**Hand-over after the visit to the restaurant chain**

They want a waitress-shaped robot that carries one tray of food from the kitchen to the tables, because staff walk all evening and guests like the show. It should have a head with a lit face, two arms that hold the tray, and a skirt, and it should speak on arrival. We expect to sell 200 a year.

**Task**
- Payload 5 kg. The tray needs at least 440 × 260 mm of flat area, between 900 and 1,200 mm above the floor.
- Guests lean on things: on a level floor, a 150 N hand on a front corner of the full tray must neither tip it nor bend it for good.
- At least 0.5 m/s with a full tray. From that speed it stops within 0.5 m, also down a ramp, and it stops for people in its way.
- Eight hours on a charge. The dealers' charger gives 28.8 V and 3 A.

**Site**
- Indoors on tiles, wiped down with a wet cloth.
- Ramps of 1:12 and door sills up to 12 mm.
- At most 950 mm wide and 1,800 mm tall. At the end of an aisle it must turn round inside a 1,400 mm circle.
- The floors already carry a loop of magnetic tape, 30 mm wide, with tags at the stops. Calls come from a 433 MHz remote.
- 50 kg at most, so that two people can lift it over a step.

**Money**
The chain pays about 30,000 yuan. Parts and labour should stay near 15,000 yuan, and the tools must pay for themselves within the first year's 200.

Staff will service it themselves: batteries and fuses must be within reach without taking the figure apart.

---

## What a hand on the tray does

The tray has to sit well ahead of the body, so the lean rules the design. I put the hands 206 mm either side of the middle and the tray's front edge 576 mm ahead of the wheel axis. The hand then presses 532 mm ahead of the axis, almost in line with one palm. That arm carries 150 N plus half the payload, about 175 N in all. The mast, 30 mm behind the axis, sees 150 × 0.562 + 50 × 0.422 = 105 N m forward and 30 N m sideways.

The other hard case is a 12 mm sill. A 75 mm caster climbs it at tan 47° = 1.08. The front pair bears about 160 N then, so the tyres must pull about 175 N, rolling drag aside.

## Choices that settle the layout

| Question | Taken | Alternative | Why it loses |
|---|---|---|---|
| Driven wheels | Two on a middle axis, four corner casters | Driven wheels 150 mm further back | The tray's corners sweep 1,550 mm; the limit is 1,400 |
| Their springing | Trailing arms | Upright slides with the same 180 N on the tyres | At a friction of 0.7 they pull 126 N; the sill asks at least 175 |
| Tray load | Steel mast and arm tubes | Load-bearing shells | 105 N m would cross a plastic waist and seams that must open for service |
| Arms | Fixed | Driven shoulders and elbows | The tray need not move, and each joint adds a motor and reducer to a 15,000 yuan budget |
| Battery | Two 12 V, 20 Ah lead-acid blocks, 12 kg | Lithium, about 5 kg | Dearer, and the weight at the rear is needed |

The last row is about tipping. With a full tray the centre of mass lies about 13 mm ahead of the axle, and the front caster wheels trail at 197 mm. The reserve is 595 N × 0.184 m, less the tyres' 180 N × 0.197 m: 74 N m. The lean uses 150 × 0.335 = 50. Taking 7 kg out of the battery removes 7 × 9.81 × 0.352 = 24 N m, which is the whole margin.

## Keeping the tyres on the floor

Four rigid casters carry the body. With the front pair on a 12 mm sill the chassis rises 6 mm at the axle, and unsprung wheels would hang. Each wheel therefore drops 12 mm and rises 17 mm, between rubber stops.

Each bearing carrier is an arm on a pivot 105 mm ahead of the axle and level with it. The pull acts 80 mm lower, so it presses the tyre down by 80/105 = 0.76 of itself. The pair can pull 0.7 × 180 / (1 − 0.7 × 0.76) = 270 N. A light spring is enough, 5.5 N/mm wound down by 25 mm, and the casters keep 370 N.

The price is braking, where the same lever lifts the tyres: 0.7 × 180 / 1.53 = 82 N.

| At each wheel | Needed | Available |
|---|---|---|
| 12 mm sill | 175 × 0.08 / 2 = 7 N m | 12 N m peak |
| 1:12 ramp, about 70 N with rolling drag | 2.8 N m | 6 N m rated |
| Braking to the tyres' grip | 3.3 N m | 0.1 × 40 = 4 N m |

The bought 60 W gearmotor turns at 75 rpm, which is 0.63 m/s on a 160 mm wheel. Its shaft only drives. A hollow axle in two 6202 bearings carries the wheel.

## From palm to deck

- **Palm plate**, 5 mm aluminium 6061-T6. At the front countersink, 150 N × 159 mm over 120 mm³, with the screw head's full width taken out, gives about 200 MPa, against a yield of at least 240. This is the weakest piece. With the hand at the tray's very edge it bears 150 × 203 / 120 = 254 MPa, which is too much.
- **Arm tubes**, 22 × 3 mm in S355. The moment is 94 N m at the top of the upper arm: 125 MPa.
- **Shoulder joint.** Two 6 mm dowels, 56 mm apart, take 95 N m as 1.7 kN each, or 60 MPa in shear. Four M6 clamp it.
- **Mast**, 30 × 30 × 2 mm. It is weakest at the 12.2 mm holes for the torso's back posts: 105 N m over 1,300 mm³ and 30 N m over 1,840 mm³ add up to 97 MPa. Its bending lets the tray's front corner sink about 9 mm under the lean, and 2 mm under the payload.

The tray shows no screws. Two pads are bonded beneath it, and their studs float 4 mm each way in the palm plates, which takes up welding errors in the arms.

## Shells for 200 figures a year

Injection tools for an 826 mm skirt would never pay off at this volume. Cheap single-skin tools can, which the costing has to show.

| Pieces | Material | Process | What it asks of the shape |
|---|---|---|---|
| Skirt, forearms | PA6, 4 and 3 mm | Rotational moulding | One hollow body; openings routed or drilled afterwards |
| Torso, upper arms, head, neck, tray, hatch | ABS, 2.5 to 4.5 mm | Vacuum forming | Closed shapes split where they are widest |
| Visor | Blue acrylic | Heat forming | Trimmed on the router |
| Ribs, waist flange, deck liner | ABS sheet | Routing | Flat |
| Side strips | PA12 | Powder sintering | Curved, with bosses |
| Base plate, deck, battery shelf | Aluminium 6061-T6, 6 mm | Laser cutting | Flat, tapped |
| Brackets, caster bridges | Aluminium 5052-H32, 2 and 4 mm | Cutting, bending | Plain folds |
| Carriers, pivot blocks | Aluminium 6061-T6 | Milling | Carrier's bores parallel, block's cheeks bored in line |
| Axles | Steel C45 | Turning, grinding | Stepped shaft |
| Mast, crossbar, arms | S235, S355 | Sawing, welding | Dowel holes reamed after welding |
| Treads | TPU | Moulded onto the hub | Grooves that key it |

Nylon swells with moisture; 1% of the skirt's half width is 4 mm. The skirt therefore hangs from the waist, and at the hem four lugs slide on pins, 5 mm each way.

## Seeing, stopping and wiring

Two tape sensors and a tag reader sit in openings of the base plate, ahead of the wheel axis. Four ultrasonic heads sit in a row at 490 mm, in wedge sleeves that take out the skirt's 21° slope.

The battery feeds a 15 A fuse, the main switch and a terminal block. The drives pass through a relay. The stop button, the charging socket and the brake release key are in series with its coil and both brakes, so any of them cuts the drives while the logic stays on. Holding the key frees the brakes for pushing.

Motor leads rise through grommets in the deck. One loom is tied to the mast's rear and runs to the back panel and the head. The skirt's leads unplug.

## Building it and getting back in

1. Casters, sensors, battery shelf and wheel units go on the base plate, then the deck with its electrics.
2. The mast is bolted on, and the skirt is lowered over its 100 × 76 mm cap.
3. Crossbar and arms follow while the torso is off, then chest, back, neck, head and tray.
4. The batteries slide in through the rear hatch.

Batteries, fuses, plugs and drivers are reached through that hatch, whose opening is 210 × 320 mm. For the wheel units the upper body lifts off after four mast bolts and its plugs.

## Check against the brief

- **Payload 5 kg:** met; it puts 25 N on each arm, and the lean's 175 N makes 125 of 355 MPa.
- **150 N lean on the level:** tipping met by calculation, 50 of 74 N m, or 57 with the hand at the very edge. Lasting bend missed there, with 254 MPa in the palm plate against 240. The plate must become 6 mm thick, which gives 177 MPa, and then be tested; the model still has 5 mm.
- **Tray:** met; 492 × 298 mm flat for 440 × 260, at 1,059 mm, between 900 and 1,200.
- **Speed:** met; 0.63 m/s for 0.5.
- **Stopping:** to be tested. On grip alone it takes 0.15 m on the level and 0.37 m down the ramp; wet tiles will lengthen both. To stop within 0.5 m on the ramp it needs a friction of 0.59; for floors that give less, a lower speed on ramps or more load on the tyres has to be worked out.
- **Stopping for people:** missed. The ultrasonic heads are still to be tested, and nothing stops the robot when it touches someone whom they overlook; that takes the contact strips named under the weak spots.
- **Ramp:** met by calculation, with 2.8 of 6 N m at each wheel.
- **Sill:** to be tested; it takes the motors' peak torque and a friction of at least 0.56 at the front casters and 42/68 = 0.62 where the tyres climb its edge, which wet tiles may not give. Whether a run-up is enough then, or the tyres must be larger, is still to be calculated.
- **Size:** met; 826 mm wide (limit 950), 1,630 mm tall (1,800), turning in 1,272 mm (1,400).
- **Mass 50 kg:** missed. The wheels carry 180 + 370 = 550 N, or 56 kg. I keep the heavy battery for the lean. Without its two blocks the robot weighs 56 − 12 = 44 kg, so before release I need the chain's consent that staff slide them out to lift it. Until the blocks are back in, someone must hold the robot: 12 × 9.81 × 0.352 = 41 of the 74 N m are then missing, and a lean takes 50.
- **Eight hours:** to be tested; 480 Wh allows 60 W on average, but that is the 20-hour rating. Over eight hours the blocks give about a tenth less, so the mean draw must be added up against 54 W.
- **Charger:** met; the two blocks take 2 × 14.4 = 28.8 V, and socket and fuse bear 5 A.
- **Tape, tags and remote:** not shown. The reader stands 288 mm left of the tape, so the chain has to tell us where its tags lie and of what kind they are. The tape sensors and the 433 MHz receiver have to be tried with its tape and remote.
- **Lit face and speech:** met by an LED board behind the visor, and a voice module with a speaker below the waist.
- **Wet cloths:** to be tested; the speaker's holes are open and need a waterproof membrane behind them.
- **Service by staff:** met, through the hatch; the two blocks, 154 mm wide together, pass its 210 mm.
- **Cost:** not costed; parts and labour must be priced against 15,000 yuan, and the tools against the first 200 figures. Fixed arms, lead-acid blocks and cheap shell tools serve it.

Weak spots: a sideways push lifts two casters at 185 N × 0.46 m = 85 N m, about 71 N at the shoulder. On a 1:12 down-ramp the same lean can tip the robot: it takes 63 N m there, more than the reserve that is left. Against both, the casters must stand wider apart and the front pair further forward before release, under a larger hem that stays within 950 mm. How far, and whether the sides need tip feet as well, has to be worked out; it will add some mass, for which the lift without batteries leaves 50 − 44 = 6 kg. There is no bumper behind the ultrasonic heads. Before release, contact strips along the tray's front edge, which leads, along its sides, which swing out when the robot turns on the spot, and along the front of the hem must break the same circuit as the stop button; how hard the robot still pushes while it stops has to be tested. It needs 0.15 m to stop on the level, and the turning circle leaves only 64 mm beyond the tray's corners. So it has to be worked out how far the strips must give, how slowly the robot must go near people, and how the tray strips' leads get past the shoulder plates, which close the arms. The model doesn't show these changes yet: it still has the casters in their present places under the smaller hem, and no contact strips.

design.py (build123d, millimetres) builds the pieces and their assembly, and ends with product, the parts list, where each made piece names the folder of its shop programs. Its other words: bodies: what moves as one, the first standing still; joins: how the copies of a body hold; joints: a tree, each at 0 in the pose drawn; stops: copies that meet at the end of a range; rolls: how it runs on the floor; springs: their two ends; cables: drawn only; order: each copy with the way it comes from, and how far; show: about six seconds of the product at work; along: threaded on before the wire is fixed; in_place: wound, tied or threaded where it sits; carries: the load of its use; yearly: how many are made in a year; spec: the ratings, loads, sizes and flows of such a product; drives: what moves each axis; tools: tool points with their payload. Part 1 of 4:

FILE: design.py
"""Restaurant waitress robot with one tray: two sprung drive wheels and four casters under a bell skirt, a steel mast, fixed arms and head."""

import functools
import math
from bisect import bisect
from itertools import accumulate

from build123d import *

# The robot faces -y and x is its own left; the wheel axis lies at y = 0. Side 1 is left, -1 right.

# ---------------------------------------------------------------- sizes: the skin
# A row is one section: (height, x middle, half width, y middle, depth in front, depth behind, fullness); fullness 2 is an ellipse.
BODY_Y = 30  # axis of waist, mast and neck, and the seam between the torso's halves
HEM_Z, WAIST_Z, COLLAR_Z, CHIN_Z = 28, 836, 1282, 1358
SKIRT_WALL, TORSO_WALL, ARM_WALL, FOREARM_WALL, HEAD_WALL, NECK_WALL, TRAY_WALL = 4, 3, 3.2, 3, 2.5, 2.5, 4.5
BOND, ARM_SEAM, TRIM = 0.15, 0.16, 0.1  # glue lines between curved shells and between an arm's halves; what a trimmed rim stands back from its seam
SHELL_GAP = 1  # between the torso and what the frame carries (shoulder plates, neck)
RIB, RIB_WIDTH = 12, 5  # a rib lies across each seam, half in either shell
STRIP_Z, STRIP_LAPS, STRIP_WALL, STRIP_BOSS = (856, 1116), (14, 22), 2.5, (11, 9)  # behind the torso's side seams; its laps in front and behind
SEAM_SCREW_Z, SEAM_SCREW_TURN, INSERT = (940, 1030), 6.5, (5, 6)

SKIRT_ROWS = [
    (15, 0, 413, 0, 372, 372, 2), (70, 0, 413, 0, 371, 371, 2), (150, 0, 406, 4, 361, 361, 2), (250, 0, 389, 10, 340, 340, 2),
    (350, 0, 365, 17, 313, 313, 2), (450, 0, 335, 23, 283, 283, 2), (550, 0, 297, 27, 248, 248, 2), (650, 0, 251, 29, 207, 207, 2),
    (750, 0, 190, 30, 156, 156, 2), (836, 0, 122, 30, 103, 103, 2), (856, 0, 105, 30, 90, 90, 2)]
HEM_RADIUS, SKIRT_TOP_RADIUS = 24, 7
HEM_OPENING, HEM_SCALLOP, HEM_SCALLOP_DEPTH = (364, 322), (230, 138), 16  # half axes of the opening; a slot under the tuck passes each caster's bridge and clears its swing
SKIRT_TOP_OPENING, WAIST_HOLE = (112, 112, 10), 8  # passes the mast's cap; the bolt holes leave the nylon room to swell
SONAR_Z, SONAR_PITCH, SONAR_HOLE, SONAR_FACE = 490, 33, 25, 32
SONAR_TILT = 21  # the sleeve's wedge takes out the skirt's slope, so that the beam is level
GRILLE_Z, GRILLE_PITCH, GRILLE_RINGS, GRILLE_HOLE = 742, 20, 3, 3
HATCH_Z, HATCH_OPENING, HATCH_SIZE, HATCH_WALL = 226, (210, 320), (270, 348, 25), 3  # opens on both batteries and deck
HATCH_CUT_Y, HATCH_CUT_RADIUS = 290, 62.5  # the opening is cut by a 125 mm disc from behind
HATCH_SCREW_ROWS = [(-135, 17), (0, 18), (135, 19.5)]  # rise from its middle, turn to either side
SOCKET_Z, SOCKET_TURN = 330, 31  # main switch and charging socket
PANEL_D, PANEL_HOLE, NOTCH = 22, 22.5, 3.2  # IEC 60947-5-1: a hole of 22.3 to 22.7 with a key notch

TORSO_ROWS = [
    (810, 0, 116, 0, 97, 97, 2), (845, 0, 116, 0, 97, 97, 2), (878, 0, 116, 0, 97, 97, 2), (920, 0, 129, 0, 102, 102, 2.1),
    (970, 0, 160, 0, 111, 110, 2.3), (1020, 0, 190, 0, 120, 115, 2.5), (1080, 0, 206, 0, 126, 118, 2.6), (1125, 0, 214, 0, 124, 118, 2.5),
    (1160, 0, 235, 0, 117, 116, 2.3), (1200, 0, 259, 0, 107, 108, 2.1), (1230, 0, 262, 0, 97, 98, 2), (1248, 0, 241, 0, 90, 90, 2),
    (1258, 0, 202, 0, 86, 86, 2), (1268, 0, 160, 0, 82, 82, 2), (1282, 0, 120, 0, 77, 77, 2), (1305, 0, 84, 0, 72, 72, 2)]
BUST_X, BUST_Z, BUST_RISE, BUST_WIDTH, BUST_ABOVE, BUST_BELOW = 105, 1100, 52, 66, 80, 60
BACK_PANEL = 104  # flat for screen and buttons, behind the body axis
SCREEN_Z, SCREEN_BEZEL, SCREEN_WINDOW, SCREEN_SCREWS = 1090, (160, 112), (136, 88), (148, 100)
BUTTON_X, BUTTON_Z, RELEASE_Z, BACK_POST_Z = 44, 1006, 966, (1015, 1158)  # stop and start buttons, and the brake release key under them
NECK_ROWS = [(1268, 0, 160, 0, 82, 82, 2), (1282, 0, 120, 0, 77, 77, 2), (1305, 0, 84, 0, 73, 73, 2), (1330, 0, 70, 0, 70, 70, 2), (1375, 0, 67, 0, 67, 67, 2)]
NECK_EDGE, NECK_BORE, NECK_SCREWS = 4, 30, [(34, 8), (-34, 8), (0, 26)]  # the cable hole, and three M5 that lie behind the head's seam

# An arm has its origin in the elbow, with z toward the shoulder. The sizes are those of the left arm.
SHOULDER = (225, BODY_Y, 1196)  # middle of the armhole
ARM_LEAN, ARM_SPREAD, ARM_LENGTH, ARMHOLE_X = 16, 9, 340, -52
ARM_ROWS = [
    (0, 7, 44, 0, 37, 37, 2), (60, 7, 49, 0, 41, 43, 2), (140, 5, 52, 0, 47, 48, 2), (210, 3, 51, 0, 51, 52, 2), (258, 0, 51, 0, 55, 58, 2),
    (300, -13, 63, 0, 61, 66, 2), (340, -26, 72, 0, 60, 63, 2), (369, -42, 74, 0, 49, 49, 2), (385, -62, 63, 0, 34, 38, 2), (393, -92, 44, 0, 24, 26, 2),
    (425, -105, 30, 0, 20, 20, 2)]
CUFF_X, CUFF_RADIUS, CUFF_FRONT, CUFF_EDGE, CUFF_HOLE, ELBOW_BACK, DRAFT = 4, 56, 62, 4, 66, 52, 3
FOREARM_RISE, FOREARM_TOE_IN, FOREARM_BORE = 35, 8, 50
# A forearm's rows run level and forward from the cuff: (distance, x middle, half width, height, depth below, depth above, fullness).
FOREARM_ROWS = [
    (-45, 0, 45, -32, 55, 55, 2), (0, 0, 46, 0, 56, 56, 2), (50, 0, 47, 35, 57, 57, 2), (110, 0, 42, 77, 51, 51, 2), (170, 0, 35, 119, 42, 42, 2),
    (205, 1, 36, 140, 37, 41, 2.1), (240, 6, 48, 155, 28, 35, 2.4), (280, 10, 57, 162, 25, 31, 2.8), (308, 10, 57, 164, 24, 28, 3),
    (335, 1, 46, 165, 23, 26, 3), (370, 0, 43, 166, 22, 24, 3), (395, 0, 35, 166, 19, 21, 2.6), (412, 0, 22, 166, 14, 15, 2.3)]
FINGERTIP, FINGER_PITCH, FINGER_GROOVE, KNUCKLES = 405, 21, 3.5, 300

# The head's rows run from ear to ear: (x, height of the middle, half height, y middle, depth in front, depth behind, fullness).
HEAD = (0, 16, 1488)
HEAD_HALF = [(0, 0, 142, 0, 142, 142, 2), (50, 1, 138, 0, 139, 138, 2), (95, 3, 125, 0, 128, 125, 2), (130, 6, 106, 0, 111, 106, 2), (155, 9, 85, 0, 89, 85, 2),
             (171, 13, 63, 0, 64, 63, 2), (184, 15, 54, 0, 54, 54, 2), (200, 15, 51, 0, 51, 51, 2), (220, 15, 51, 0, 51, 51, 2)]
HEAD_ROWS = [(-x, *rest) for x, *rest in HEAD_HALF[:0:-1]] + HEAD_HALF
EAR_X, EAR_Z, EAR_RADIUS, EAR_CAP, EAR_SPIGOT = 205, 15, 51, 4, 5
HEAD_PAD, HEAD_POST_X, CHIN_PLATE = 130, 17, 3  # flat for the two screws of the back half
VISOR_SIZE, VISOR_Z = (250, 150, 52), -11
VISOR_LEDGE, VISOR_FRAME_WALL = 8, 2
FACE_WINDOWS = [(24, 204, 64, 26), (-54, 196, 48, 23)]  # eyes and mouth behind the visor: height of the middle, width, height, corner
BLANK_TURN = 45  # visor and frame lie askew in their blanks, which leaves a rim to hold them by

BOW = (0, -64, 1296)
BOW_HALF = [(0, 0, 12, 0, 11, 11, 2.6), (9, 0, 12, 0, 11, 10, 2.6), (15, 0, 10, 0, 7, 6, 2.4), (32, 0, 21, 0, 11, 7, 2.6), (56, 0, 30, 0, 12, 7, 3), (77, 0, 33, 1, 7, 5, 3)]
BOW_ROWS = [(-x, *rest) for x, *rest in BOW_HALF[:0:-1]] + BOW_HALF
BAND_Z, BAND_WIDTH, BAND_TILT, BAND_CLOTH = 1316, 18, 12, 1.5

TRAY = (0, -392, 1048)  # middle of its rim's lower edge, level with the palms
TRAY_WIDTH, TRAY_DEPTH, TRAY_HEIGHT, TRAY_CORNER, TRAY_RIM, TRAY_SLOPE, TRAY_EDGE, TRAY_DRAFT = 562, 368, 22, 14, 17, 18, 5.5, 1.2
# A plate on each palm carries a pad that is bonded under the tray; the pad's studs float 4 each way in the plate's holes
PALM_PLATE, TRAY_PAD, PALM_SPINE, PALM_ENDS, PALM_LUG = 5, 1.5, 40, (40, -178), 30
STUD, STUD_X, STUD_Y, STUD_HOLE, TRAY_WASHER = 5, -70, (10, -140), 13, (5.3, 25, 1.5)
PALM_SINK = 11.2  # for ISO 10642 M5
TRAY_FLOOR = PALM_PLATE + TRAY_PAD + TRAY_WALL

# ---------------------------------------------------------------- sizes: the inside
PLATE, SHEET, FLANGE = 6, 2, 6  # aluminium decks, aluminium brackets, steel flanges
CLEAR = {3: 3.4, 4: 4.5, 5: 5.5, 6: 6.6, 8: 9}  # clearance holes
PITCH = {3: 0.5, 4: 0.7, 5: 0.8, 6: 1, 8: 1.25}
BASE_Z, WHEEL_GAP = HEM_Z, 3
BASE_CORNERS = [(90, -298), (140, -291), (153, -308), (315, -186), (300, -150), (340, -40), (340, 40), (322, 118), (341, 153), (191, 288), (160, 276), (100, 298)]  # the left half of the outline
BASE_TOP = BASE_Z + PLATE
BASE_WINDOWS = [(0, -15, 220, 66), (0, -140, 150, 36), (0, -246, 130, 44), (0, 100, 140, 70), (0, 200, 140, 70)]  # lightening: middle and size
# The skirt hangs from the waist plate. At the hem four slotted lugs ride on pins: it is free by 10 in height and by 5 along each slot.
LUG_WIDTH, LUG_FOOT, LUG_RISE, LUG_REACH, LUG_SCREWS, LUG_SLOT = 44, 22, 16, 60, [(12, 12), (-12, 12)], 10
HEM_PIN, HEM_PIN_LEAD, HEM_PIN_INSET, HEM_PIN_TAP = (12, 28), 2, 38, 16
DECK_Z, DECK_SIZE, DECK_Y = 250, (370, 392, 25), 29
DECK_BAYS = [(-122, 230), (200, 190)]  # cut back to this y over this width: between the front posts, and over the batteries' poles
DECK_TOP = DECK_Z + PLATE
POST_D, POSTS = 16, [(side * x, y) for x, y in ((140, -150), (168, 135)) for side in (1, -1)]
GROMMET_HOLE, MOTOR_HOLES, BATTERY_HOLES = 30, [(65, -50), (-65, -50)], [(152, 190), (-152, 190)]

WHEEL_D, WHEEL_WIDTH, TREAD, TRACK = 160, 40, 6, 450
AXLE_Z = WHEEL_D / 2
# A wheel unit has its origin in the gearhead's flange face, with z outward along the axle and y up.
CARRIER, CARRIER_CORNER = (60, 59), 4  # the bearing housing: across, and along the axle
BEARING_BORE, BEARING_D, BEARING_WIDTH, BEARING_RING, BEARING_Z, SPACER, LIP_D = 15, 35, 11, 21.4, 32, 3, 30  # 6202-2RS to ISO 15
BEARING_END, BEARING_SEAT, END_FLOAT = BEARING_Z + 2 * BEARING_WIDTH + SPACER, 15.005, 0.15  # the axle's seat is ground to k5
# The face of a size 60 planetary gearhead: pilot 50 x 3, four M5 on a 70 circle, shaft 14 x 25 with a 5 key.
MOTOR_PCD, PILOT_D, MOTOR_PILOT, PILOT_RECESS, MOTOR_FLANGE, MOTOR_SHAFT, MOTOR_KEY = 70, 50, 3, 3.5, 8, 14, 5
MOTOR_SCREWS = [(MOTOR_PCD / 2 * math.cos(a), MOTOR_PCD / 2 * math.sin(a)) for a in map(math.radians, range(45, 360, 90))]
AXLE_FROM, AXLE_COLLAR, SOCKET_D, SOCKET_DEPTH, HUB_FIT = 4, 20, 24, 25, 14.97
KEY, KEY_LENGTH, KEY_Z, KEY_SEAT, KEY_ROOF = 5, 20, BEARING_END + 17, 3, 2.3  # DIN 6885 A 5x5x20; the keyway's depth in a shaft and in a bore
SOCKET_KEYWAY, RUN_OUT_Z, RUN_OUT_D = MOTOR_SHAFT / 2 + KEY_ROOF, AXLE_FROM + 21, 6  # DIN 6885; its roof holds the gearhead's key in, and it runs out in a cross hole
HUB_D, HUB_NOSE, HUB_BORE_LENGTH, HUB_RECESS, HUB_HOLES, HUB_HOLE_D, HUB_HOLE_RADIUS = WHEEL_D - 2 * TREAD, 4, 31, 136, 6, 40, 45
TREAD_GROOVES, TREAD_GROOVE = (10, 26), (4, 1.5)  # with the rim's knurl they key the tread on the hub
AXLE_TO = BEARING_END + HUB_BORE_LENGTH - 1
MOTOR_X = (TRACK - WHEEL_WIDTH) / 2 - HUB_NOSE - BEARING_END
END_WASHER = (24, 3)
# Each carrier is a trailing arm on a pivot ahead of the wheel, level with the axle. A tyre that pulls is pressed down by a further 80 / 105 of its pull,
# so the springs can be light and leave the weight on the casters. Its own x points to the pivot, and the two sides use it face up and face down.
PIVOT_REACH, PIVOT_BOSS, WEB, WEB_ROOT = 105, 28, 16, 11
PIVOT_PIN, BUSH_D, BUSH_LENGTH, BUSH_FLANGE, BUSH_PLAY, BUSH_PRESS = (12, 90), 16, 16, (22, 2), 0.05, 0.04  # oil-filled bushes, as pressed in
PIVOT_BLOCK, PIVOT_FLOOR, PIVOT_FLOAT, BLOCK_SCREWS, BLOCK_DOWELS, BLOCK_TAP, SET_SCREW = (PIVOT_PIN[1], 32), 12, 0.3, 76, 40, 18, (5, 8)
PIVOT_GAP, PIVOT_RISE, PIVOT_X = CARRIER[1] + 2 * BUSH_FLANGE[1] + PIVOT_FLOAT, AXLE_Z - BASE_TOP, MOTOR_X + CARRIER[1] / 2
# The wheel drops 12 and rises 17; rubber washers end both. The foot or crest of a 1:12 ramp asks 9, a 15 sill 8 down and 15 up.
DROOP, BUMP, BUFFER = 6.5, 9.5, (24, 4)
# 5.5 N/mm and 139 N, which is 0.9 N/mm and 57 N at the wheel: with its unit's weight a wheel at rest bears 90 N (79 at full droop).
SPRING_WIRE, SPRING_D, SPRING_COILS, SPRING_FITTED, SPRING_FREE = 3, 34, 5, 40, 65
SPRING_REACH, SPRING_POCKET, STEM_D, STEM_HOLE, STOP_BOLT = 43, (35, 2), 12, 18, (8, 130)  # from the pivot; the bolt's nut winds the cap down onto the post, with 12 N m: 130 MPa in its stem
CAP_D, CAP_FLANGE, CAP_SPIGOT, STOP_BORE = 37, 3, (27.5, 4), 8.5
SEAT = WEB / 2 - SPRING_POCKET[1]
SPRING_Z = AXLE_Z + SEAT
DROOP_STOP, BUMP_STOP = (round((SPRING_REACH + BUFFER[0] / 2) * math.tan(a) + SEAT / math.cos(a), 1) for a in map(math.radians, (DROOP, BUMP)))  # from the axle's height to the rubber
POST_SHOULDER, POST_END = PIVOT_RISE - DROOP_STOP - BUFFER[1], PIVOT_RISE + BUMP_STOP + BUFFER[1]
CAP_NOSE = SPRING_Z + SPRING_FITTED - BASE_TOP - POST_END

# The casters stand as far out as their swing allows inside the hem: x, y, and the turn that lays the bridge along the hem. The front pair reaches further, against the tray.
FRONT_CASTER, REAR_CASTER = (215, -222, 37), (245, 197, -42)
CASTER_HEIGHT, CASTER_WHEEL, CASTER_TRAIL, CASTER_SCREWS, CASTER_ROOM = 100, 75, 25, 46, 136
CASTER_NAMES = {f"{name} {end}": (side * x, y, side * turn) for end, (x, y, turn) in (("front", FRONT_CASTER), ("rear", REAR_CASTER)) for name, side in (("left", 1), ("right", -1))}
BRIDGE, BRIDGE_BEND, BRIDGE_FOOT, BRIDGE_WIDTH, BRIDGE_SCREWS = 4, 6, 99, 62, (179, 38)
BRIDGE_SPAN = CASTER_ROOM + BRIDGE
BATTERY, BATTERY_Y, POLE_X, POLE_Y, POLE_D, POLE = (181, 77, 161), 155, 78, 22, 14, 6  # 12 V 20 Ah block; it lies fore and aft, with its poles toward the hatch
# The blocks stand on a shelf 2 above the hatch's sill and slide straight in and out. Their poles stay 26 behind the deck, and a plastic liner covers the deck above them.
SHELF_TOP, SHELF_MARGIN, SHELF_END, SHELF_NOTCH, SHELF_SPACER_D, SHELF_BOLTS, SHELF_EAR = HATCH_Z - HATCH_OPENING[1] / 2 + 2, 14, 305, (258, 54), 12, (174, 140), 20
SHELF_Z = SHELF_TOP - PLATE
LINER, LINER_Y, LINER_SCREWS, LINER_SCREW_Y = (200, 138, 3), 143, (184, 70), 125
CLIP_WIDTH, CLIP_LEG, CLIP_SCREW, CLIP_PITCH, STRAP = 30, 24, 15, 16, (25, 1.2)
# Both tape sensors lie ahead of the wheels, the nearer one 67 from the motors; their faces are 25 above the tape.
TAPE_SENSOR, TAPE_SENSOR_Y, TAPE_SENSOR_Z, TAPE_SCREWS, TAPE_SCREW_Z = (160, 17, 40), (-190, -95), 26, 90, 30
# The tag reader stands on a plastic carrier in a notch that is open to the plate's edge, so no metal closes round its coil.
READER, READER_SPOT, READER_NOTCH = (50, 50, 22), (288, -65), 90
READER_CARRIER, READER_CARRIER_ENDS, READER_CARRIER_SCREWS = (56, 4), (-42, 72), [(16, 58), (-16, 58)]
# Its lead is clipped to the base plate ahead of the pivot block, 58 before the tyre, and tied up the deck post.
READER_LEAD_D, LEAD_CLIP, LEAD_CLIP_SCREW, LEAD_CLIP_X, POST_TIE_Z, POST_TIE = 4, (9, 1.2), 9, (224, 178), (70, 185), (3.6, 1.1)
LEAD_LANE, LEAD_Z = POSTS[0][1] + (POST_D + READER_LEAD_D) / 2, BASE_TOP + LEAD_CLIP[1] + READER_LEAD_D / 2

TUBE, TUBE_WALL, TUBE_CORNER = 30, 2, 3
MAST_FOOT, MAST_FOOT_SCREWS, MAST_CAP, MAST_CAP_SCREWS, CLINCH_HOLE = 94, 70, (100, 76), (80, 54), 8.7
MAST_FROM = DECK_TOP + FLANGE
CROSSBAR_BOTTOM = SHOULDER[2] - TUBE / 2
MAST_TO = CROSSBAR_BOTTOM - 2 * FLANGE
WAIST_PLATE, WAIST_SCREWS, LOOM_Y, WAIST_FLANGE = (108, 88), (152, 72), 36, 8
END_PLATE_D, HEAD_FLANGE_D, NECK_TUBE_HOLE, NECK_TUBE_HOLE_Z = 82, 84, 16, 1245
SHOULDER_PATTERN, DOWEL_PITCH, DOWEL, DOWEL_SLIP = (26, 58), 56, (6, 12), 6.04  # four M6 before and behind the crossbar; two dowels set the arm's angle
NECK_TUBE_TO = CHIN_Z - NECK_WALL - FLANGE
CORE_D, CORE_WALL, STUB_PAST, HAND_PLATE, HAND_SCREWS = 22, 3, 13, (26, 62), 50
STUB_WALL, STUB_CORNER = 3, 4
CHEST_PAD_Z, CHEST_PAD_TOP, CHEST_PAD_GAP, CHEST_WIDTH, CHEST_SCREW_Y = 1224, 11, 0.18, 24, -52  # where the chest's inside is flat
TIE_Z, TIE, LOOM_D, LOOM_LEADS = (520, 690), (4.8, 1.3), 4.4, 5
BACK_POST_D, HEAD_POST_D, RIVET_NUT = 12, 10, (7, 11)
BACK_POST_LENGTH = BACK_PANEL - TORSO_WALL + TUBE / 2 - TUBE_WALL  # it passes the mast's rear wall and seats on the front one
SPEAKER_GAP, SPEAKER_HOLE, SPEAKER_SCREWS, BAFFLE, BAFFLE_BOLTS = 22, 78, 72, (100, 58), (795, 813)
HEAD_BRACKET_WIDTH, HEAD_BRACKET_Y, HEAD_BRACKET_BACK, HEAD_BRACKET_TOP = 84, -38, 47, 50
HEAD_POST_LENGTH = HEAD_PAD - HEAD_WALL - HEAD_BRACKET_Y - SHEET / 2
PCB, BOARD_CORNER, STANDOFF_HOLE = 1.6, 3, 4.2
FACE_BOARD, FACE_SCREWS, FACE_STANDOFF, FACE_PLUG = (180, 124), (64, 104), 25, (0, -10)
MAIN_BOARD, MAIN_BOARD_Y, MAIN_SCREWS, MAIN_STANDOFF = (180, 100), 160, (170, 60), 16
MAIN_BOARD_Z = DECK_Z + MAIN_STANDOFF
FRONT_PLUGS = ["relay", "right driver", "right brake", "voice", "rear tape", "front tape", "reader", "radio", "left brake", "left driver"]
REAR_PLUGS = ["sonar 1", "sonar 2", "stop", "release", "face", "screen", "start", "sonar 3", "sonar 4", "interlock", "supply"]
PLUGS = {**{name: (16 * (i - 4.5), -42) for i, name in enumerate(FRONT_PLUGS)}, **{name: (16 * (i - 5), 42) for i, name in enumerate(REAR_PLUGS)}}
# Bought units on the deck: length, width, height; each has two ears for M4.
UNIT_EAR, DRIVER, RELAY, FUSE, TERMINALS, RADIO, VOICE = 11, (96, 60, 30), (34, 30, 34), (48, 22, 24), (66, 24, 20), (44, 30, 16), (48, 32, 18)
DECK_UNITS = {"left driver": (DRIVER, 125, -20, 90), "right driver": (DRIVER, -125, -20, 90), "relay": (RELAY, -105, 65, 0), "fuse": (FUSE, -115, 165, 90),
              "charging fuse": (FUSE, 115, 165, 90), "precharge fuse": (FUSE, -135, 102, 0), "terminals": (TERMINALS, 102, 65, 0),
              "radio": (RADIO, 50, -100, 0), "voice": (VOICE, -50, -100, 0)}
WAYS, WAY_PITCH, WAY_ROW, WAY_TAP, LINK = 6, 11, 6, 10, (8, 5, 0.8)  # the terminal block; a link's fingers, spine and thickness
SUPPLY_PITCH = 3.96  # JST VH

LOW, HIGH = (Align.CENTER, Align.CENTER, Align.MIN), (Align.CENTER, Align.CENTER, Align.MAX)
FLIP = Rot(180, 0, 0)


# ---------------------------------------------------------------- lofted skins
def between(rows):
    """The section at any share of the way along the rows, on curves that pass through them without overshoot."""
    steps = [math.hypot(b[0] - a[0], max(abs(b[1] - a[1]) + abs(b[2] - a[2]), abs(b[4] - a[4]))) for a, b in zip(rows, rows[1:])]
    run = [0, *accumulate(steps)]
    rates = [[(v - u) / h for u, v in zip(a, b)] for a, b, h in zip(rows, rows[1:], steps)]
    slopes = [rates[0], *([2 * p * q / (p + q) if p * q > 0 else 0 for p, q in zip(a, b)] for a, b in zip(rates, rates[1:])), rates[-1]]

    def row(share):
        k = min(max(bisect(run, share * run[-1]) - 1, 0), len(steps) - 1)
        h = steps[k]
        t = (share * run[-1] - run[k]) / h
        return [(1 + 2 * t) * (1 - t) ** 2 * a + t * (1 - t) ** 2 * h * p + t * t * (3 - 2 * t) * b + t * t * (t - 1) * h * q
                for a, b, p, q in zip(rows[k], rows[k + 1], slopes[k], slopes[k + 1])]
    return row


def surface(rows, relief=None):
    """Gives spot(share, turn, depth): the point that lies depth under the skin. relief(x, z) raises the front."""
    row = between(rows)

    def skin(share, turn):
        z, x, half, y, front, back, fullness = row(share)
        c, s = math.cos(math.radians(turn)), math.sin(math.radians(turn))
        r = (abs(c) ** fullness + abs(s) ** fullness) ** (-1 / fullness)
        x, y = x + half * r * c, y + (back if s > 0 else front) * r * s
        return Vector(x, y - (relief(x, z) * math.tanh(3 * s * s) if relief and s < 0 else 0), z)

    def spot(share, turn, depth=0):
        outward = (skin(share, turn + 0.5) - skin(share, turn - 0.5)).cross(skin(share + 0.004, turn) - skin(share - 0.004, turn))
        return skin(share, turn) - outward.normalized() * depth
    return spot


@functools.cache
def lofted(spot, depth=0, seam=90, sections=24, points=24):
    """The solid that lies depth under a skin; its flat ends are cut off later. seam: the turn at which its face closes."""
    wires = []
    for i in range(sections):
        ring = [spot(i / (sections - 1), seam + 360 * k / points, depth) for k in range(points)]
        if i in (0, sections - 1):
            level = sum(p.Z for p in ring) / points
            ring = [Vector(p.X, p.Y, level) for p in ring]
        wires.append(Wire([Edge.make_spline(ring, periodic=True, parameters=list(range(points + 1)))]))
    return Solid.make_loft(wires)


def site(spot, z, turn):
    """The place on a skin at height z, with its own z pointing outward and its x level."""
    low, high = 0, 1
    while high - low > 1e-7:
        share = (low + high) / 2
        low, high = (share, high) if spot(share, turn).Z < z else (low, share)
    outward = spot(share, turn) - spot(share, turn, 1)
    return Plane(spot(share, turn), x_dir=Vector(0, 0, 1).cross(outward), z_dir=outward).location


def bust(x, z):
    up = (z - BUST_Z) / (BUST_ABOVE if z > BUST_Z else BUST_BELOW)
    return BUST_RISE * sum(math.exp(-((x - side * BUST_X) / BUST_WIDTH) ** 2 - up ** 2) for side in (1, -1))


def fingers(x, z):
    """Three grooves between the fingers, and a longer one beside the thumb."""
    groove = lambda k, start: math.exp(-((x - k * FINGER_PITCH) / 7) ** 2) / (1 + math.exp((start - z) / 10))
    return -FINGER_GROOVE * (sum(groove(k, KNUCKLES) for k in (-1, 0, 1)) + groove(2, KNUCKLES - 40))


def pleat(height, x):
    return -8 * math.exp(-(height / 7) ** 2 - ((abs(x) - 46) / 22) ** 2)


SKIRT, TORSO, NECK, ARM = surface(SKIRT_ROWS), surface(TORSO_ROWS, bust), surface(NECK_ROWS), surface(ARM_ROWS)
FOREARM, SKULL, BOW_CLOTH = surface(FOREARM_ROWS, fingers), surface(HEAD_ROWS), surface(BOW_ROWS, pleat)
ALONG_X = Rot(0, -90, 0)  # lays a loft from ear to ear
FRONT, BACK = -1, 1


# ---------------------------------------------------------------- places
def grid(width, depth):
    return [(x * width / 2, y * depth / 2) for y in (-1, 1) for x in (1, -1)]


def circle_of(diameter, count, first=0):
    return [(diameter / 2 * math.cos(a), diameter / 2 * math.sin(a)) for a in (math.radians(first + 360 * k / count) for k in range(count))]


def arm_place(side):
    return Pos(side * SHOULDER[0], *SHOULDER[1:]) * Rot(0, side * ARM_SPREAD, 0) * Rot(-ARM_LEAN, 0, 0) * Pos(side * (FLANGE - ARMHOLE_X), 0, -ARM_LENGTH)


def armhole(side):
    """On the shoulder plate's inner face, z pointing outward."""
    return arm_place(side) * Plane((side * (ARMHOLE_X - FLANGE), 0, ARM_LENGTH), x_dir=(0, 0, 1), z_dir=(side, 0, 0)).location


def shoulder_seat(side):
    """The armhole turned square to the crossbar."""
    return armhole(side) * Rot(0, 0, side * ARM_LEAN)


def forearm_place(side):
    """On the cuff's face: z level and forward, y up."""
    return Pos((arm_place(side) * Pos(side * CUFF_X, -CUFF_FRONT, 0)).position) * Rot(0, 0, -side * FOREARM_TOE_IN) * Rot(90, 0, 0)


def wheel_place(side):
    return Plane((side * MOTOR_X, 0, AXLE_Z), x_dir=(0, side, 0), z_dir=(side, 0, 0)).location


def carrier_place(side):
    return Plane((side * MOTOR_X, 0, AXLE_Z), x_dir=(0, -1, 0), z_dir=(side, 0, 0)).location


def way_screw(number, row):
    """On the terminal block's top; ways count from 1, and the links lie under the front row."""
    return Pos(WAY_PITCH * (number - (WAYS + 1) / 2), row * WAY_ROW, TERMINALS[2] + LINK[2] * (row == FRONT))


def way(place, direction=(0, 0, 1)):
    return (place * Pos(direction)).position - place.position


def unit_ears(size):
    return [Pos(x * (size[0] + UNIT_EAR) / 2, 0, 0) for x in (1, -1)]


SIDES = (1, -1)
BODY = Pos(0, BODY_Y, 0)
ROOT = Rot(-FOREARM_RISE, 0, 0)  # z along the forearm, in the forearm's frame
CUFF_FACE = arm_place(1).inverse() * forearm_place(1) * ROOT  # the same, in the arm's frame
PALM = TRAY[2] - forearm_place(1).position.Z
HAND_PLATE_Y = PALM - FOREARM_WALL - FLANGE
HAND_PLATE_Z = HAND_PLATE_Y / math.tan(math.radians(FOREARM_RISE))
ELBOW_RUN = CUFF_FRONT / -way(CUFF_FACE).Y
CORE_CORNER = CUFF_FACE.position - way(CUFF_FACE) * ELBOW_RUN  # where the two steel cores meet
ELBOW_MITRE = (180 - way(CUFF_FACE).get_angle(Vector(0, 0, 1))) / 2
ELBOW_TURN = math.degrees(math.atan2(way(CUFF_FACE).Y, way(CUFF_FACE).X))
UPPER_CORE_LENGTH = ARM_LENGTH - TUBE / 2 - CORE_CORNER.Z
FOREARM_CORE_LENGTH = ELBOW_RUN + HAND_PLATE_Y / math.sin(math.radians(FOREARM_RISE))
STUB_LENGTH = round(CORE_CORNER.X + STUB_PAST - ARMHOLE_X)
CROSSBAR_HALF = SHOULDER[0] - FLANGE / math.cos(math.radians(ARM_SPREAD))


def hand_place(side):
    """Under the hand plate's middle, z up."""
    return forearm_place(side) * Pos(0, HAND_PLATE_Y, HAND_PLATE_Z) * Rot(-90, 0, 0)


def core_place(side):
    return forearm_place(side) * ROOT * Pos(0, 0, -ELBOW_RUN)


def core_cuts(side):
    """The normals of the elbow and hand cuts, in a forearm core's frame."""
    upper = way(core_place(side).inverse() * arm_place(side))
    return (Vector(0, 0, 1) - upper).normalized(), way(ROOT.inverse(), (0, 1, 0))


MAIN_SPOTS, FACE_SPOTS = grid(*MAIN_SCREWS) + grid(0, MAIN_SCREWS[1])[::2], grid(*FACE_SCREWS)
HAND_SPOTS = [(0, y * HAND_SCREWS / 2) for y in (1, -1)]
PALMS = [hand_place(side) * Pos(0, 0, FLANGE + FOREARM_WALL) for side in SIDES]
STUD_SPOTS = [(STUD_X, y) for y in STUD_Y]
SHOULDER_SCREWS, SHOULDER_DOWELS = grid(*SHOULDER_PATTERN), circle_of(DOWEL_PITCH, 2)
HEM_LUGS = [Rot(0, 0, -90 * k) * Pos(0, HEM_OPENING[1 - k % 2], 0) for k in range(4)]  # on the opening's edge, y outward
HEM_SPOTS = [tuple((lug * Pos(spot)).position)[:2] for lug in HEM_LUGS for spot in LUG_SCREWS]
HEM_PINS = [tuple((lug * Pos(0, -HEM_PIN_INSET)).position)[:2] for lug in HEM_LUGS]
SONARS = [site(SKIRT, SONAR_Z, -90 + SONAR_PITCH * (k - 1.5)) for k in range(4)]
GRILLE = site(SKIRT, GRILLE_Z, -90)
GRILLE_SPOTS = [(0, 0)] + [spot for ring in range(1, GRILLE_RINGS + 1) for spot in circle_of(2 * ring * GRILLE_PITCH, 6 * ring, 90)]
HATCH = site(SKIRT, HATCH_Z, 90)
HATCH_SCREWS = [site(SKIRT, HATCH_Z + rise, 90 + side * turn) for rise, turn in HATCH_SCREW_ROWS for side in SIDES]
MAIN_SWITCH, CHARGE_SOCKET = site(SKIRT, SOCKET_Z, 90 + SOCKET_TURN), site(SKIRT, SOCKET_Z, 90 - SOCKET_TURN)
SKIRT_PANEL = [MAIN_SWITCH, CHARGE_SOCKET]
SEAM_SCREWS = {side: [site(TORSO, z, 90 - side * (90 - SEAM_SCREW_TURN)) for z in SEAM_SCREW_Z] for side in SIDES}
SPEAKER = GRILLE * Pos(0, 0, -SPEAKER_GAP)
VISOR_BLANK = Pos(0, 0, VISOR_Z) * Plane.XZ.location * Rot(0, 0, BLANK_TURN)  # in the head's frame
BACK_FACE = Plane((0, BACK_PANEL, 0), x_dir=(-1, 0, 0), z_dir=(0, 1, 0)).location  # on the torso's back panel: y is height
BUTTONS = [BACK_FACE * Pos(side * BUTTON_X, BUTTON_Z) for side in SIDES] + [BACK_FACE * Pos(0, RELEASE_Z)]  # stop, start, brake release
HEAD_FLOOR = CHIN_Z + CHIN_PLATE - HEAD[2]
NECK_IN_HEAD = BODY_Y - HEAD[1]
HEAD_UPRIGHT = Plane((0, HEAD_BRACKET_Y + SHEET / 2, VISOR_Z), x_dir=(1, 0, 0), z_dir=(0, -1, 0)).location  # its back face, z forward
CASTER_SPOTS = [(x, y) for x, y, turn in CASTER_NAMES.values()]
CASTERS = [Pos(x, y, 0) * Rot(0, 0, turn) for x, y, turn in CASTER_NAMES.values()]  # x along the bridge
PIVOT_BLOCKS = [Pos(side * PIVOT_X, -PIVOT_REACH, BASE_TOP) * Rot(0, 0, 90 - 90 * side) for side in SIDES]  # x outward
BLOCK_SCREW_SPOTS, BLOCK_DOWEL_SPOTS = circle_of(BLOCK_SCREWS, 2), circle_of(BLOCK_DOWELS, 2)
SET_SCREW_SPOT = Pos(BLOCK_SCREWS / 2, 0, PIVOT_RISE + PIVOT_BOSS / 2)
STOP_SPOTS = [(side * PIVOT_X, SPRING_REACH - PIVOT_REACH) for side in SIDES]
BATTERIES = [Pos(side * BATTERY[1] / 2, BATTERY_Y, SHELF_TOP) * Rot(0, 0, 90) for side in SIDES]
CLIPS = [Pos(0, BATTERY_Y, SHELF_TOP) * Rot(0, 0, 90 * k) * Pos(0, BATTERY[1] if k % 2 else BATTERY[0] / 2, 0) for k in (1, 2, 3)]  # at the sides and in front; the straps hold the blocks against them
SHELF_SPOTS, LINER_SPOTS = [(x, y + BATTERY_Y) for x, y in grid(*SHELF_BOLTS)], [(x, y + LINER_SCREW_Y) for x, y in grid(*LINER_SCREWS)]
LEAD_CLIPS = [Pos(x, LEAD_LANE, BASE_TOP) for x in LEAD_CLIP_X]
WAY_SCREWS = [way_screw(number, row) for row in (FRONT, BACK) for number in range(1, WAYS + 1)]
CLIP_SPOTS = [Pos(x * CLIP_PITCH / 2, CLIP_SCREW, 0) for x in (1, -1)]
TAPE_BRACKETS = [Pos(0, y, BASE_TOP) for y in TAPE_SENSOR_Y]
TAPE_SPOTS = [Pos(x * TAPE_SCREWS / 2, CLIP_SCREW, 0) for x in (1, -1)]
READER_PLACE = Pos(*READER_SPOT, BASE_Z) * Rot(0, 0, 90)
READER_TAPS = [Pos(*READER_SPOT, BASE_Z) * Pos(spot) for spot in READER_CARRIER_SCREWS]
UNITS = {name: Pos(x, y, DECK_TOP) * Rot(0, 0, turn) for name, (size, x, y, turn) in DECK_UNITS.items()}
UNIT_SCREWS = [UNITS[name] * ear for name, (size, *_) in DECK_UNITS.items() for ear in unit_ears(size)]
BASE_TAPS = [at * spot for at in TAPE_BRACKETS for spot in TAPE_SPOTS] + [at * Pos(0, LEAD_CLIP_SCREW) for at in LEAD_CLIPS]
SHELF_TAPS = [clip * spot for clip in CLIPS for spot in CLIP_SPOTS]

# Middle lines of the bent brackets, as (y, z) corners.
BRIDGE_TOP = CASTER_HEIGHT - BASE_TOP + BRIDGE / 2
BRIDGE_LINE = [(-BRIDGE_FOOT, BRIDGE / 2), (-BRIDGE_SPAN / 2, BRIDGE / 2), (-BRIDGE_SPAN / 2, BRIDGE_TOP), (BRIDGE_SPAN / 2, BRIDGE_TOP), (BRIDGE_SPAN / 2, BRIDGE / 2), (BRIDGE_FOOT, BRIDGE / 2)]
LUG_LINE = [(-LUG_REACH, LUG_RISE + SHEET / 2), (-3 * SHEET, LUG_RISE + SHEET / 2), (-3 * SHEET, SHEET / 2), (LUG_FOOT, SHEET / 2)]
CLIP_LINE = [(SHEET / 2, CLIP_LEG), (SHEET / 2, SHEET / 2), (CLIP_LEG, SHEET / 2)]
TAPE_LINE = [(SHEET / 2, TAPE_SENSOR[2] - 4), (SHEET / 2, SHEET / 2), (CLIP_LEG, SHEET / 2)]
TAPE_BRACKET_WIDTH = TAPE_SCREWS + 24
HEAD_LINE = [(HEAD_BRACKET_Y, HEAD_BRACKET_TOP), (HEAD_BRACKET_Y, HEAD_FLOOR + SHEET / 2), (HEAD_BRACKET_BACK, HEAD_FLOOR + SHEET / 2)]
BAFFLE_ENDS = [tuple((SPEAKER * Pos(0, y * BAFFLE[1], -SHEET / 2)).position)[1:] for y in (-1, 1)]
MAST_FRONT, CROSSBAR_TOP = BODY_Y - TUBE / 2, CROSSBAR_BOTTOM + TUBE
CHEST_PAD = site(TORSO, CHEST_PAD_Z, -90) * Pos(0, 0, -TORSO_WALL - CHEST_PAD_GAP - SHEET / 2)
CHEST_LEVEL = CROSSBAR_TOP + SHEET / 2
CHEST_LINE = [*[tuple((CHEST_PAD * Pos(0, y)).position)[1:] for y in (CHEST_PAD_TOP, (CHEST_LEVEL - CHEST_PAD.position.Z) / way(CHEST_PAD, (0, 1, 0)).Z)], (CHEST_SCREW_Y + 10, CHEST_LEVEL)]
SPEAKER_LINE = [*BAFFLE_ENDS, (MAST_FRONT - SHEET / 2, BAFFLE_ENDS[1][1]), (MAST_FRONT - SHEET / 2, BAFFLE_BOLTS[1] + 9)]


# ---------------------------------------------------------------- features
def block(width, depth, height, place):
    return Solid.make_box(width, depth, height).moved(place * Pos(-width / 2, -depth / 2, 0))


def keep(part, origin, normal):
    """What lies on the normal's side of a plane."""
    return part & block(4000, 4000, 2000, Plane(origin, z_dir=normal).location)


def drill(places, diameter, depth):
    """Holes along z of each place, depth to either side of it."""
    with Locations(*places):
        Cylinder(diameter / 2, 2 * depth, mode=Mode.SUBTRACT)


def notch(place, diameter):
    """Where the key notch of a panel hole lies."""
    return place * Pos(0, diameter / 2 + 0.15, 0)


def keyed_holes(places, diameter, depth):
    drill(places, diameter, depth)
    drill([notch(place, diameter) for place in places], NOTCH, depth)


def plan(places):
    return [tuple(at.position)[:2] for at in places]


def tap(places, size, depth):
    """Blind tapped holes down from each place, drilled three pitches deeper."""
    with Locations(*places):
        Cylinder(size / 2, depth, align=HIGH, mode=Mode.SUBTRACT)
        Cylinder(tap_drill(size) / 2, depth + 3 * PITCH[size], align=HIGH, mode=Mode.SUBTRACT)


def tap_drill(size):
    return 6.8 if size == 8 else size - PITCH[size]


def holes(spots, diameter):
    with Locations(*spots):
        Circle(diameter / 2, mode=Mode.SUBTRACT)


def turned(outline):
    """A solid of revolution about z from (radius, z) corners."""
    with BuildPart() as part:
        with BuildSketch(Plane.XZ):
            with BuildLine():
                Polyline(*outline, close=True)
            make_face()
        revolve(axis=Axis.Z)
    return part.part


def sleeve(bore, outside, length, edge=0.3):
    r, big = bore / 2, outside / 2
    return [(r, 0), (big - edge, 0), (big, edge), (big, length - edge), (big - edge, length), (r, length)]


def folded(line, thickness, width, radius=None):
    """A strip along x, bent on a middle line; its inside radius is one thickness unless given."""
    with BuildPart() as strip:
        with BuildSketch(Plane.YZ):
            with BuildLine():
                FilletPolyline(*line, radius=(radius or thickness) + thickness / 2)
            trace(line_width=thickness)
        extrude(amount=width / 2, both=True)
    return strip.part


def square_tube(length, wall=TUBE_WALL, corner=TUBE_CORNER):
    with BuildPart() as tube:
        with BuildSketch():
            RectangleRounded(TUBE, TUBE, corner)
            RectangleRounded(TUBE - 2 * wall, TUBE - 2 * wall, corner - wall, mode=Mode.SUBTRACT)
        extrude(amount=length)
    return tube.part


def prism(place, width, height, corner, depth=200):
    with BuildPart() as cutter:
        with BuildSketch(Plane(place)):
            RectangleRounded(width, height, corner)
        extrude(amount=depth)
    return cutter.part


def placed(place, shape):
    """The shape rebuilt at a place."""
    with BuildPart() as part:
        add(shape.moved(place).solids())
    return part.part


def handed(part, side):
    return part if side > 0 else mirror(part, Plane.YZ)


# ---------------------------------------------------------------- the bodies from which the shells are cut
@functools.cache
def skirt_body(depth=0):
    with BuildPart() as bell:
        add(keep(keep(lofted(SKIRT, depth, 90, 18), (0, 0, HEM_Z + depth), (0, 0, 1)), (0, 0, WAIST_Z - depth), (0, 0, -1)))
        fillet(bell.faces().filter_by(GeomType.PLANE).sort_by(Axis.Z)[0].edges(), HEM_RADIUS - depth)
        fillet(bell.faces().filter_by(GeomType.PLANE).sort_by(Axis.Z)[-1].edges(), SKIRT_TOP_RADIUS - depth)
    return bell.part


@functools.cache
def torso_body(half, depth=0):
    body = keep(lofted(TORSO, depth, -90 * half, 40, 48), (0, 0, 0), (0, half, 0))
    return keep(body, (0, BACK_PANEL - depth, 0), (0, -1, 0)) if half == BACK else body


@functools.cache
def neck_body(depth=0):
    with BuildPart() as neck:
        add(keep(lofted(NECK, depth, 90, 20), (0, 0, CHIN_Z - depth), (0, 0, -1)))
        fillet(neck.faces().filter_by(GeomType.PLANE).sort_by(Axis.Z)[-1].edges(), NECK_EDGE - depth)
    return neck.part


@functools.cache
def arm_body(half, depth=0):
    """Half of the left upper arm with its elbow: a dome behind, the cuff in front."""
    radius, elbow = CUFF_RADIUS - depth, Plane((CUFF_X, 0, 0), x_dir=(0, 0, 1), z_dir=(0, half, 0)).location
    with BuildPart() as end:
        if half == BACK:
            height = ELBOW_BACK - depth
            ball = (radius ** 2 + height ** 2) / (2 * height)
            with Locations((0, 0, height - ball)):
                Sphere(ball)
            split(bisect_by=Plane.XY)
        else:
            Cone(radius, radius - 2 * CUFF_FRONT * math.tan(math.radians(DRAFT)), 2 * CUFF_FRONT, align=LOW)
            split(bisect_by=Plane(elbow.inverse() * CUFF_FACE * Pos(0, 0, -BOND - depth)), keep=Keep.BOTTOM)
            fillet(end.faces().filter_by(GeomType.PLANE).sort_by(Axis.Z)[-1].edges(), CUFF_EDGE - depth)
    return keep(lofted(ARM, depth, -90 * half, 34), (0, 0, 0), (0, half, 0)) + elbow * end.part


@functools.cache
def forearm_body(depth=0):
    body = keep(lofted(FOREARM, depth, 90, 36, 60), way(ROOT) * depth, way(ROOT))
    return keep(keep(body, (0, PALM - depth, 0), (0, -1, 0)), (0, 0, FINGERTIP - depth), (0, 0, -1))


@functools.cache
def head_body(half, depth=0):
    body = keep(ALONG_X * lofted(SKULL, depth, -90 * half, 49), (0, 0, 0), (0, half, 0))
    return keep(body, (0, HEAD_PAD - depth, 0), (0, -1, 0)) if half == BACK else body


def head_shell(half):
    bounds = block(2 * (EAR_X - TRIM), 200, 400, Pos(0, half * (100 + TRIM), HEAD_FLOOR + TRIM))
    return (head_body(half) & bounds) - head_body(half, HEAD_WALL)


def torso_shell(half):
    bounds = block(800, 400, COLLAR_Z - WAIST_Z - 2 * TRIM, Pos(0, half * (200 + TRIM), WAIST_Z + TRIM))
    shell = (torso_body(half) & bounds) - torso_body(half, TORSO_WALL)
    for side in SIDES:
        shell = keep(shell, (BODY.inverse() * armhole(side) * Pos(0, 0, -SHELL_GAP)).position, -way(armhole(side)))
    return shell


def arm_shell(half):
    bounds = block(300, 200, 600, Pos(ARMHOLE_X + TRIM + 150, half * (100 + ARM_SEAM / 2), -100))
    return (arm_body(half) & bounds) - arm_body(half, ARM_WALL)


def face_prism(grow=0):
    return prism(Pos(0, 0, VISOR_Z) * Plane.XZ.location, VISOR_SIZE[0] + 2 * grow, VISOR_SIZE[1] + 2 * grow, VISOR_SIZE[2] + grow)


def tray_body(depth=0):
    """The tray's upper side, or what lies depth under it."""
    slope = math.atan2(TRAY_HEIGHT - TRAY_FLOOR, TRAY_SLOPE)
    inset, top = TRAY_RIM - depth * math.tan(slope / 2), TRAY_HEIGHT - depth
    lip = [(z, depth + TRAY_DRAFT * z / TRAY_HEIGHT, TRAY_CORNER - depth - TRAY_DRAFT * z / TRAY_HEIGHT) for z in (-TRAY_HEIGHT / 2, top)]
    well = [(top, inset, TRAY_CORNER + TRAY_RIM - inset + 8), (TRAY_FLOOR - depth, inset + TRAY_SLOPE, TRAY_CORNER + TRAY_RIM - inset + 8 - TRAY_SLOPE)]
    with BuildPart() as tray:
        for sections, mode in ((lip, Mode.ADD), (well, Mode.SUBTRACT)):
            for z, inward, corner in sections:
                with BuildSketch(Plane.XY.offset(z)):
                    RectangleRounded(TRAY_WIDTH - 2 * inward, TRAY_DEPTH - 2 * inward, corner)
            loft(ruled=True, mode=mode)
        fillet(tray.edges().filter_by_position(Axis.Z, top - 0.01, top + 0.01), TRAY_EDGE - depth)
    return tray.part


# ---------------------------------------------------------------- shells
def make_skirt():
    with BuildPart() as skirt:
        add(skirt_body())
        add(skirt_body(SKIRT_WALL), mode=Mode.SUBTRACT)
        with BuildSketch(Plane.XY.offset(HEM_Z)):
            Ellipse(*HEM_OPENING)
            with Locations(*HEM_SPOTS):
                Circle(CLEAR[6] / 2)
        extrude(amount=2 * SKIRT_WALL, both=True, mode=Mode.SUBTRACT)
        with BuildSketch(Plane.XY.offset(HEM_Z)):
            with Locations(*CASTERS):
                SlotOverall(*HEM_SCALLOP)
        extrude(amount=HEM_SCALLOP_DEPTH, both=True, mode=Mode.SUBTRACT)
        with BuildSketch(Plane((0, BODY_Y, WAIST_Z))):
            RectangleRounded(*SKIRT_TOP_OPENING)
            with Locations(*grid(*WAIST_SCREWS)):
                Circle(WAIST_HOLE / 2)
        extrude(amount=2 * SKIRT_WALL, both=True, mode=Mode.SUBTRACT)
        add(prism(Pos(0, HATCH_CUT_Y + 150, HATCH_Z - HATCH_OPENING[1] / 2), HATCH_OPENING[0], 300, HATCH_CUT_RADIUS, HATCH_OPENING[1]), mode=Mode.SUBTRACT)
        keyed_holes(SONARS, SONAR_HOLE, 12)
        drill([GRILLE * Pos(spot) for spot in GRILLE_SPOTS], GRILLE_HOLE, 20)
        drill(HATCH_SCREWS, TEE_NUT_D, 12)
        keyed_holes(SKIRT_PANEL, PANEL_HOLE, 12)
    return skirt.part


def make_hatch():
    patch = prism(HATCH * Pos(0, 0, -80), *HATCH_SIZE)
    with BuildPart() as hatch:
        add(lofted(SKIRT, -HATCH_WALL - BOND, -90, 18) & patch)
        add(lofted(SKIRT, -BOND, -90, 18), mode=Mode.SUBTRACT)
        drill(HATCH_SCREWS, CLEAR[6], 12)
    return placed(HATCH.inverse(), hatch.part)


def make_torso_front():
    with BuildPart() as front:
        add(torso_shell(FRONT))
    return front.part


def make_torso_back():
    with BuildPart() as back:
        add(torso_shell(BACK))
        with BuildSketch(Plane(BACK_FACE)):
            with Locations((0, SCREEN_Z)):
                RectangleRounded(*SCREEN_WINDOW, 6)
                with Locations(*grid(*SCREEN_SCREWS)):
                    Circle(CLEAR[3] / 2)
            with Locations(*[(0, z) for z in BACK_POST_Z]):
                Circle(CLEAR[5] / 2)
        extrude(amount=10, both=True, mode=Mode.SUBTRACT)
        keyed_holes(BUTTONS, PANEL_HOLE, 10)
        drill(SEAM_SCREWS[1] + SEAM_SCREWS[-1], CLEAR[4], 6)
    return back.part

@functools.cache
def side_strip():
    """Bonded behind the front half's left edge; the back half slides over it and is screwed to its inserts."""
    (low, high), (front, behind), under = STRIP_Z, STRIP_LAPS, TORSO_WALL + BOND
    with BuildPart() as strip:
        add(lofted(TORSO, under, 180, 40, 48) & block(300, front + behind, high - low, Pos(200, (behind - front) / 2, low)))
        add(lofted(TORSO, under + STRIP_WALL, 180, 40, 48), mode=Mode.SUBTRACT)
        with Locations(*[at * Pos(0, 0, -under - STRIP_WALL / 2) for at in SEAM_SCREWS[1]]):
            Cylinder(STRIP_BOSS[0] / 2, STRIP_BOSS[1] - STRIP_WALL / 2, align=HIGH)
        drill(SEAM_SCREWS[1], INSERT[0], 20)
    return strip.part


def make_left_side_strip():
    return side_strip()


def make_right_side_strip():
    return handed(side_strip(), -1)


def rib_edge(spot, seam, half, depth, count):
    """A skin's outline, depth under it, where the face of a rib meets it: (x, z) from end to end. seam: its turn; half: the shell that is the narrower."""
    points = []
    for share in (k / (count - 1) for k in range(count)):
        near, far = seam, 90 if half == BACK else 270 if seam else -90
        while abs(far - near) > 0.01:
            turn = (near + far) / 2
            near, far = (turn, far) if abs(spot(share, turn, depth).Y) < RIB / 2 else (near, turn)
        points.append((spot(share, turn, depth).X, spot(share, turn, depth).Z))
    return points


def seam_face(spot, half, depth, count):
    """The room between a skin's two seams."""
    near, far = (rib_edge(spot, seam, half, depth, count) for seam in (0, 180))
    return Face(Wire([Edge.make_spline([Vector(p) for p in near]), Edge.make_line(near[-1], far[-1]), Edge.make_spline([Vector(p) for p in far[::-1]]), Edge.make_line(far[0], near[0])]))


def make_shoulder_rib():
    """Lies in the torso's seam between neck and armhole; y is height."""
    with BuildPart() as rib:
        with BuildSketch():
            add(seam_face(TORSO, FRONT, TORSO_WALL + BOND, 60))
            add(seam_face(TORSO, FRONT, TORSO_WALL + BOND + RIB_WIDTH, 60), mode=Mode.SUBTRACT)
            with Locations((170, COLLAR_Z)):
                Rectangle(90, 100, mode=Mode.INTERSECT)
        extrude(amount=RIB, dir=(0, 0, 1))
    return rib.part


def make_arm_rib():
    """Runs from the armpit round the elbow to the shoulder; y points up the arm."""
    with BuildPart() as rib:
        with BuildSketch():
            for depth, mode in ((ARM_WALL + BOND, Mode.ADD), (ARM_WALL + BOND + RIB_WIDTH, Mode.SUBTRACT)):
                add(seam_face(ARM, FRONT, depth, 40), mode=mode)
                with Locations((CUFF_X, 0)):
                    Circle(CUFF_RADIUS - depth - 0.7, mode=mode)
            with Locations((ARMHOLE_X + 16, 235)):
                Rectangle(200, 300, align=(Align.MAX, Align.MIN), mode=Mode.SUBTRACT)
        extrude(amount=RIB, dir=(0, 0, 1))
    return rib.part


def make_head_rib():
    """Runs from cheek to cheek by way of ears and crown; x is height."""
    with BuildPart() as rib:
        for inward, mode in ((0, Mode.ADD), (RIB_WIDTH, Mode.SUBTRACT)):
            with BuildSketch():
                add(seam_face(SKULL, BACK, HEAD_WALL + BOND + inward, 61))
                Rectangle(400, 2 * (EAR_X - EAR_SPIGOT - 2 - inward), mode=Mode.INTERSECT)
            extrude(amount=RIB, dir=(0, 0, 1), mode=mode)
        with Locations((HEAD_FLOOR, 0, 0)):
            Box(60, 170, 4 * RIB, mode=Mode.SUBTRACT)
    return rib.part


def make_waist_flange():
    """Bonded into the torso's front half; its slot takes the mast and the loom."""
    half, depth = TORSO_ROWS[0][2] - TORSO_WALL - BOND, TORSO_ROWS[0][4] - TORSO_WALL - BOND
    with BuildPart() as flange:
        with BuildSketch():
            Ellipse(half, depth)
            with Locations((0, depth - TUBE / 2 - 1)):
                RectangleRounded(TUBE + 2, 2 * depth, 3, mode=Mode.SUBTRACT)
            holes(grid(*WAIST_SCREWS), CLEAR[6])
        extrude(amount=WAIST_FLANGE)
    return flange.part


def make_neck():
    with BuildPart() as neck:
        add(keep(neck_body(), (0, 0, COLLAR_Z + SHELL_GAP), (0, 0, 1)))
        add(neck_body(NECK_WALL), mode=Mode.SUBTRACT)
        drill([(*spot, CHIN_Z) for spot in NECK_SCREWS], CLEAR[5], 6)
        drill([(0, 0, CHIN_Z)], NECK_BORE, 6)
    return neck.part


def make_arm_front(side):
    with BuildPart() as front:
        add(arm_shell(FRONT))
        drill([Pos(CUFF_X, -CUFF_FRONT, 0) * Rot(90, 0, 0)], CUFF_HOLE, 20)
    return handed(front.part, side)


def make_arm_back(side):
    with BuildPart() as back:
        add(arm_shell(BACK))
    return handed(back.part, side)


def make_forearm(side):
    """Forearm and hand in one hollow moulding, palm up."""
    with BuildPart() as forearm:
        add(forearm_body())
        add(forearm_body(FOREARM_WALL), mode=Mode.SUBTRACT)
        drill([ROOT], FOREARM_BORE, 8)
        drill([Pos(0, PALM, HAND_PLATE_Z + y) * Rot(90, 0, 0) for x, y in HAND_SPOTS], CLEAR[5], 6)
    return handed(forearm.part, side)


def make_left_arm_front():
    return make_arm_front(1)


def make_right_arm_front():
    return make_arm_front(-1)


def make_left_arm_back():
    return make_arm_back(1)


def make_right_arm_back():
    return make_arm_back(-1)


def make_left_forearm():
    return make_forearm(1)


def make_right_forearm():
    return make_forearm(-1)


def make_head_front():
    with BuildPart() as face:
        add(head_shell(FRONT))
        add(face_prism(BOND), mode=Mode.SUBTRACT)
    return face.part


def make_head_back():
    with BuildPart() as back:
        add(head_shell(BACK))
        drill([Pos(side * HEAD_POST_X, HEAD_PAD, 0) * Rot(90, 0, 0) for side in SIDES], CLEAR[4], 8)
    return back.part


def make_visor():
    with BuildPart() as visor:
        add(head_body(FRONT) & face_prism())
        add(head_body(FRONT, HEAD_WALL), mode=Mode.SUBTRACT)
    return placed(VISOR_BLANK.inverse(), visor.part)


def make_visor_frame():
    """The ledge and the bar behind the visor."""
    with BuildPart() as frame:
        add(head_body(FRONT, HEAD_WALL + BOND) & face_prism(VISOR_LEDGE))
        add(head_body(FRONT, HEAD_WALL + BOND + VISOR_FRAME_WALL), mode=Mode.SUBTRACT)
        for z, *size in FACE_WINDOWS:
            add(prism(Pos(0, 0, z) * Plane.XZ.location, *size), mode=Mode.SUBTRACT)
    return placed(VISOR_BLANK.inverse(), frame.part)


def make_chin_plate():
    rim = (ALONG_X * lofted(SKULL, 0, 90, 49)).intersect(Plane.XY.offset(HEAD_FLOOR))
    with BuildPart() as plate:
        with BuildSketch():
            add(Pos(0, -NECK_IN_HEAD, -HEAD_FLOOR) * rim.faces()[0])
            holes(NECK_SCREWS, CLEAR[5])
            holes([(0, 0)], NECK_BORE)
        extrude(amount=CHIN_PLATE, dir=(0, 0, 1))
    return plate.part


EAR_SPIGOT_RADIUS = EAR_RADIUS - HEAD_WALL - BOND
EAR_OUTLINE = [(0, -EAR_SPIGOT), (EAR_SPIGOT_RADIUS - 0.8, -EAR_SPIGOT), (EAR_SPIGOT_RADIUS, 0.8 - EAR_SPIGOT), (EAR_SPIGOT_RADIUS, 0),
               (EAR_RADIUS, 0), (EAR_RADIUS, EAR_CAP - 1.5), (EAR_RADIUS - 1.5, EAR_CAP), (0, EAR_CAP)]


def make_ear_cap():
    return turned(EAR_OUTLINE)


def make_tray():
    with BuildPart() as tray:
        add(keep(tray_body(), (0, 0, 0), (0, 0, 1)))
        add(tray_body(TRAY_WALL), mode=Mode.SUBTRACT)
    return tray.part
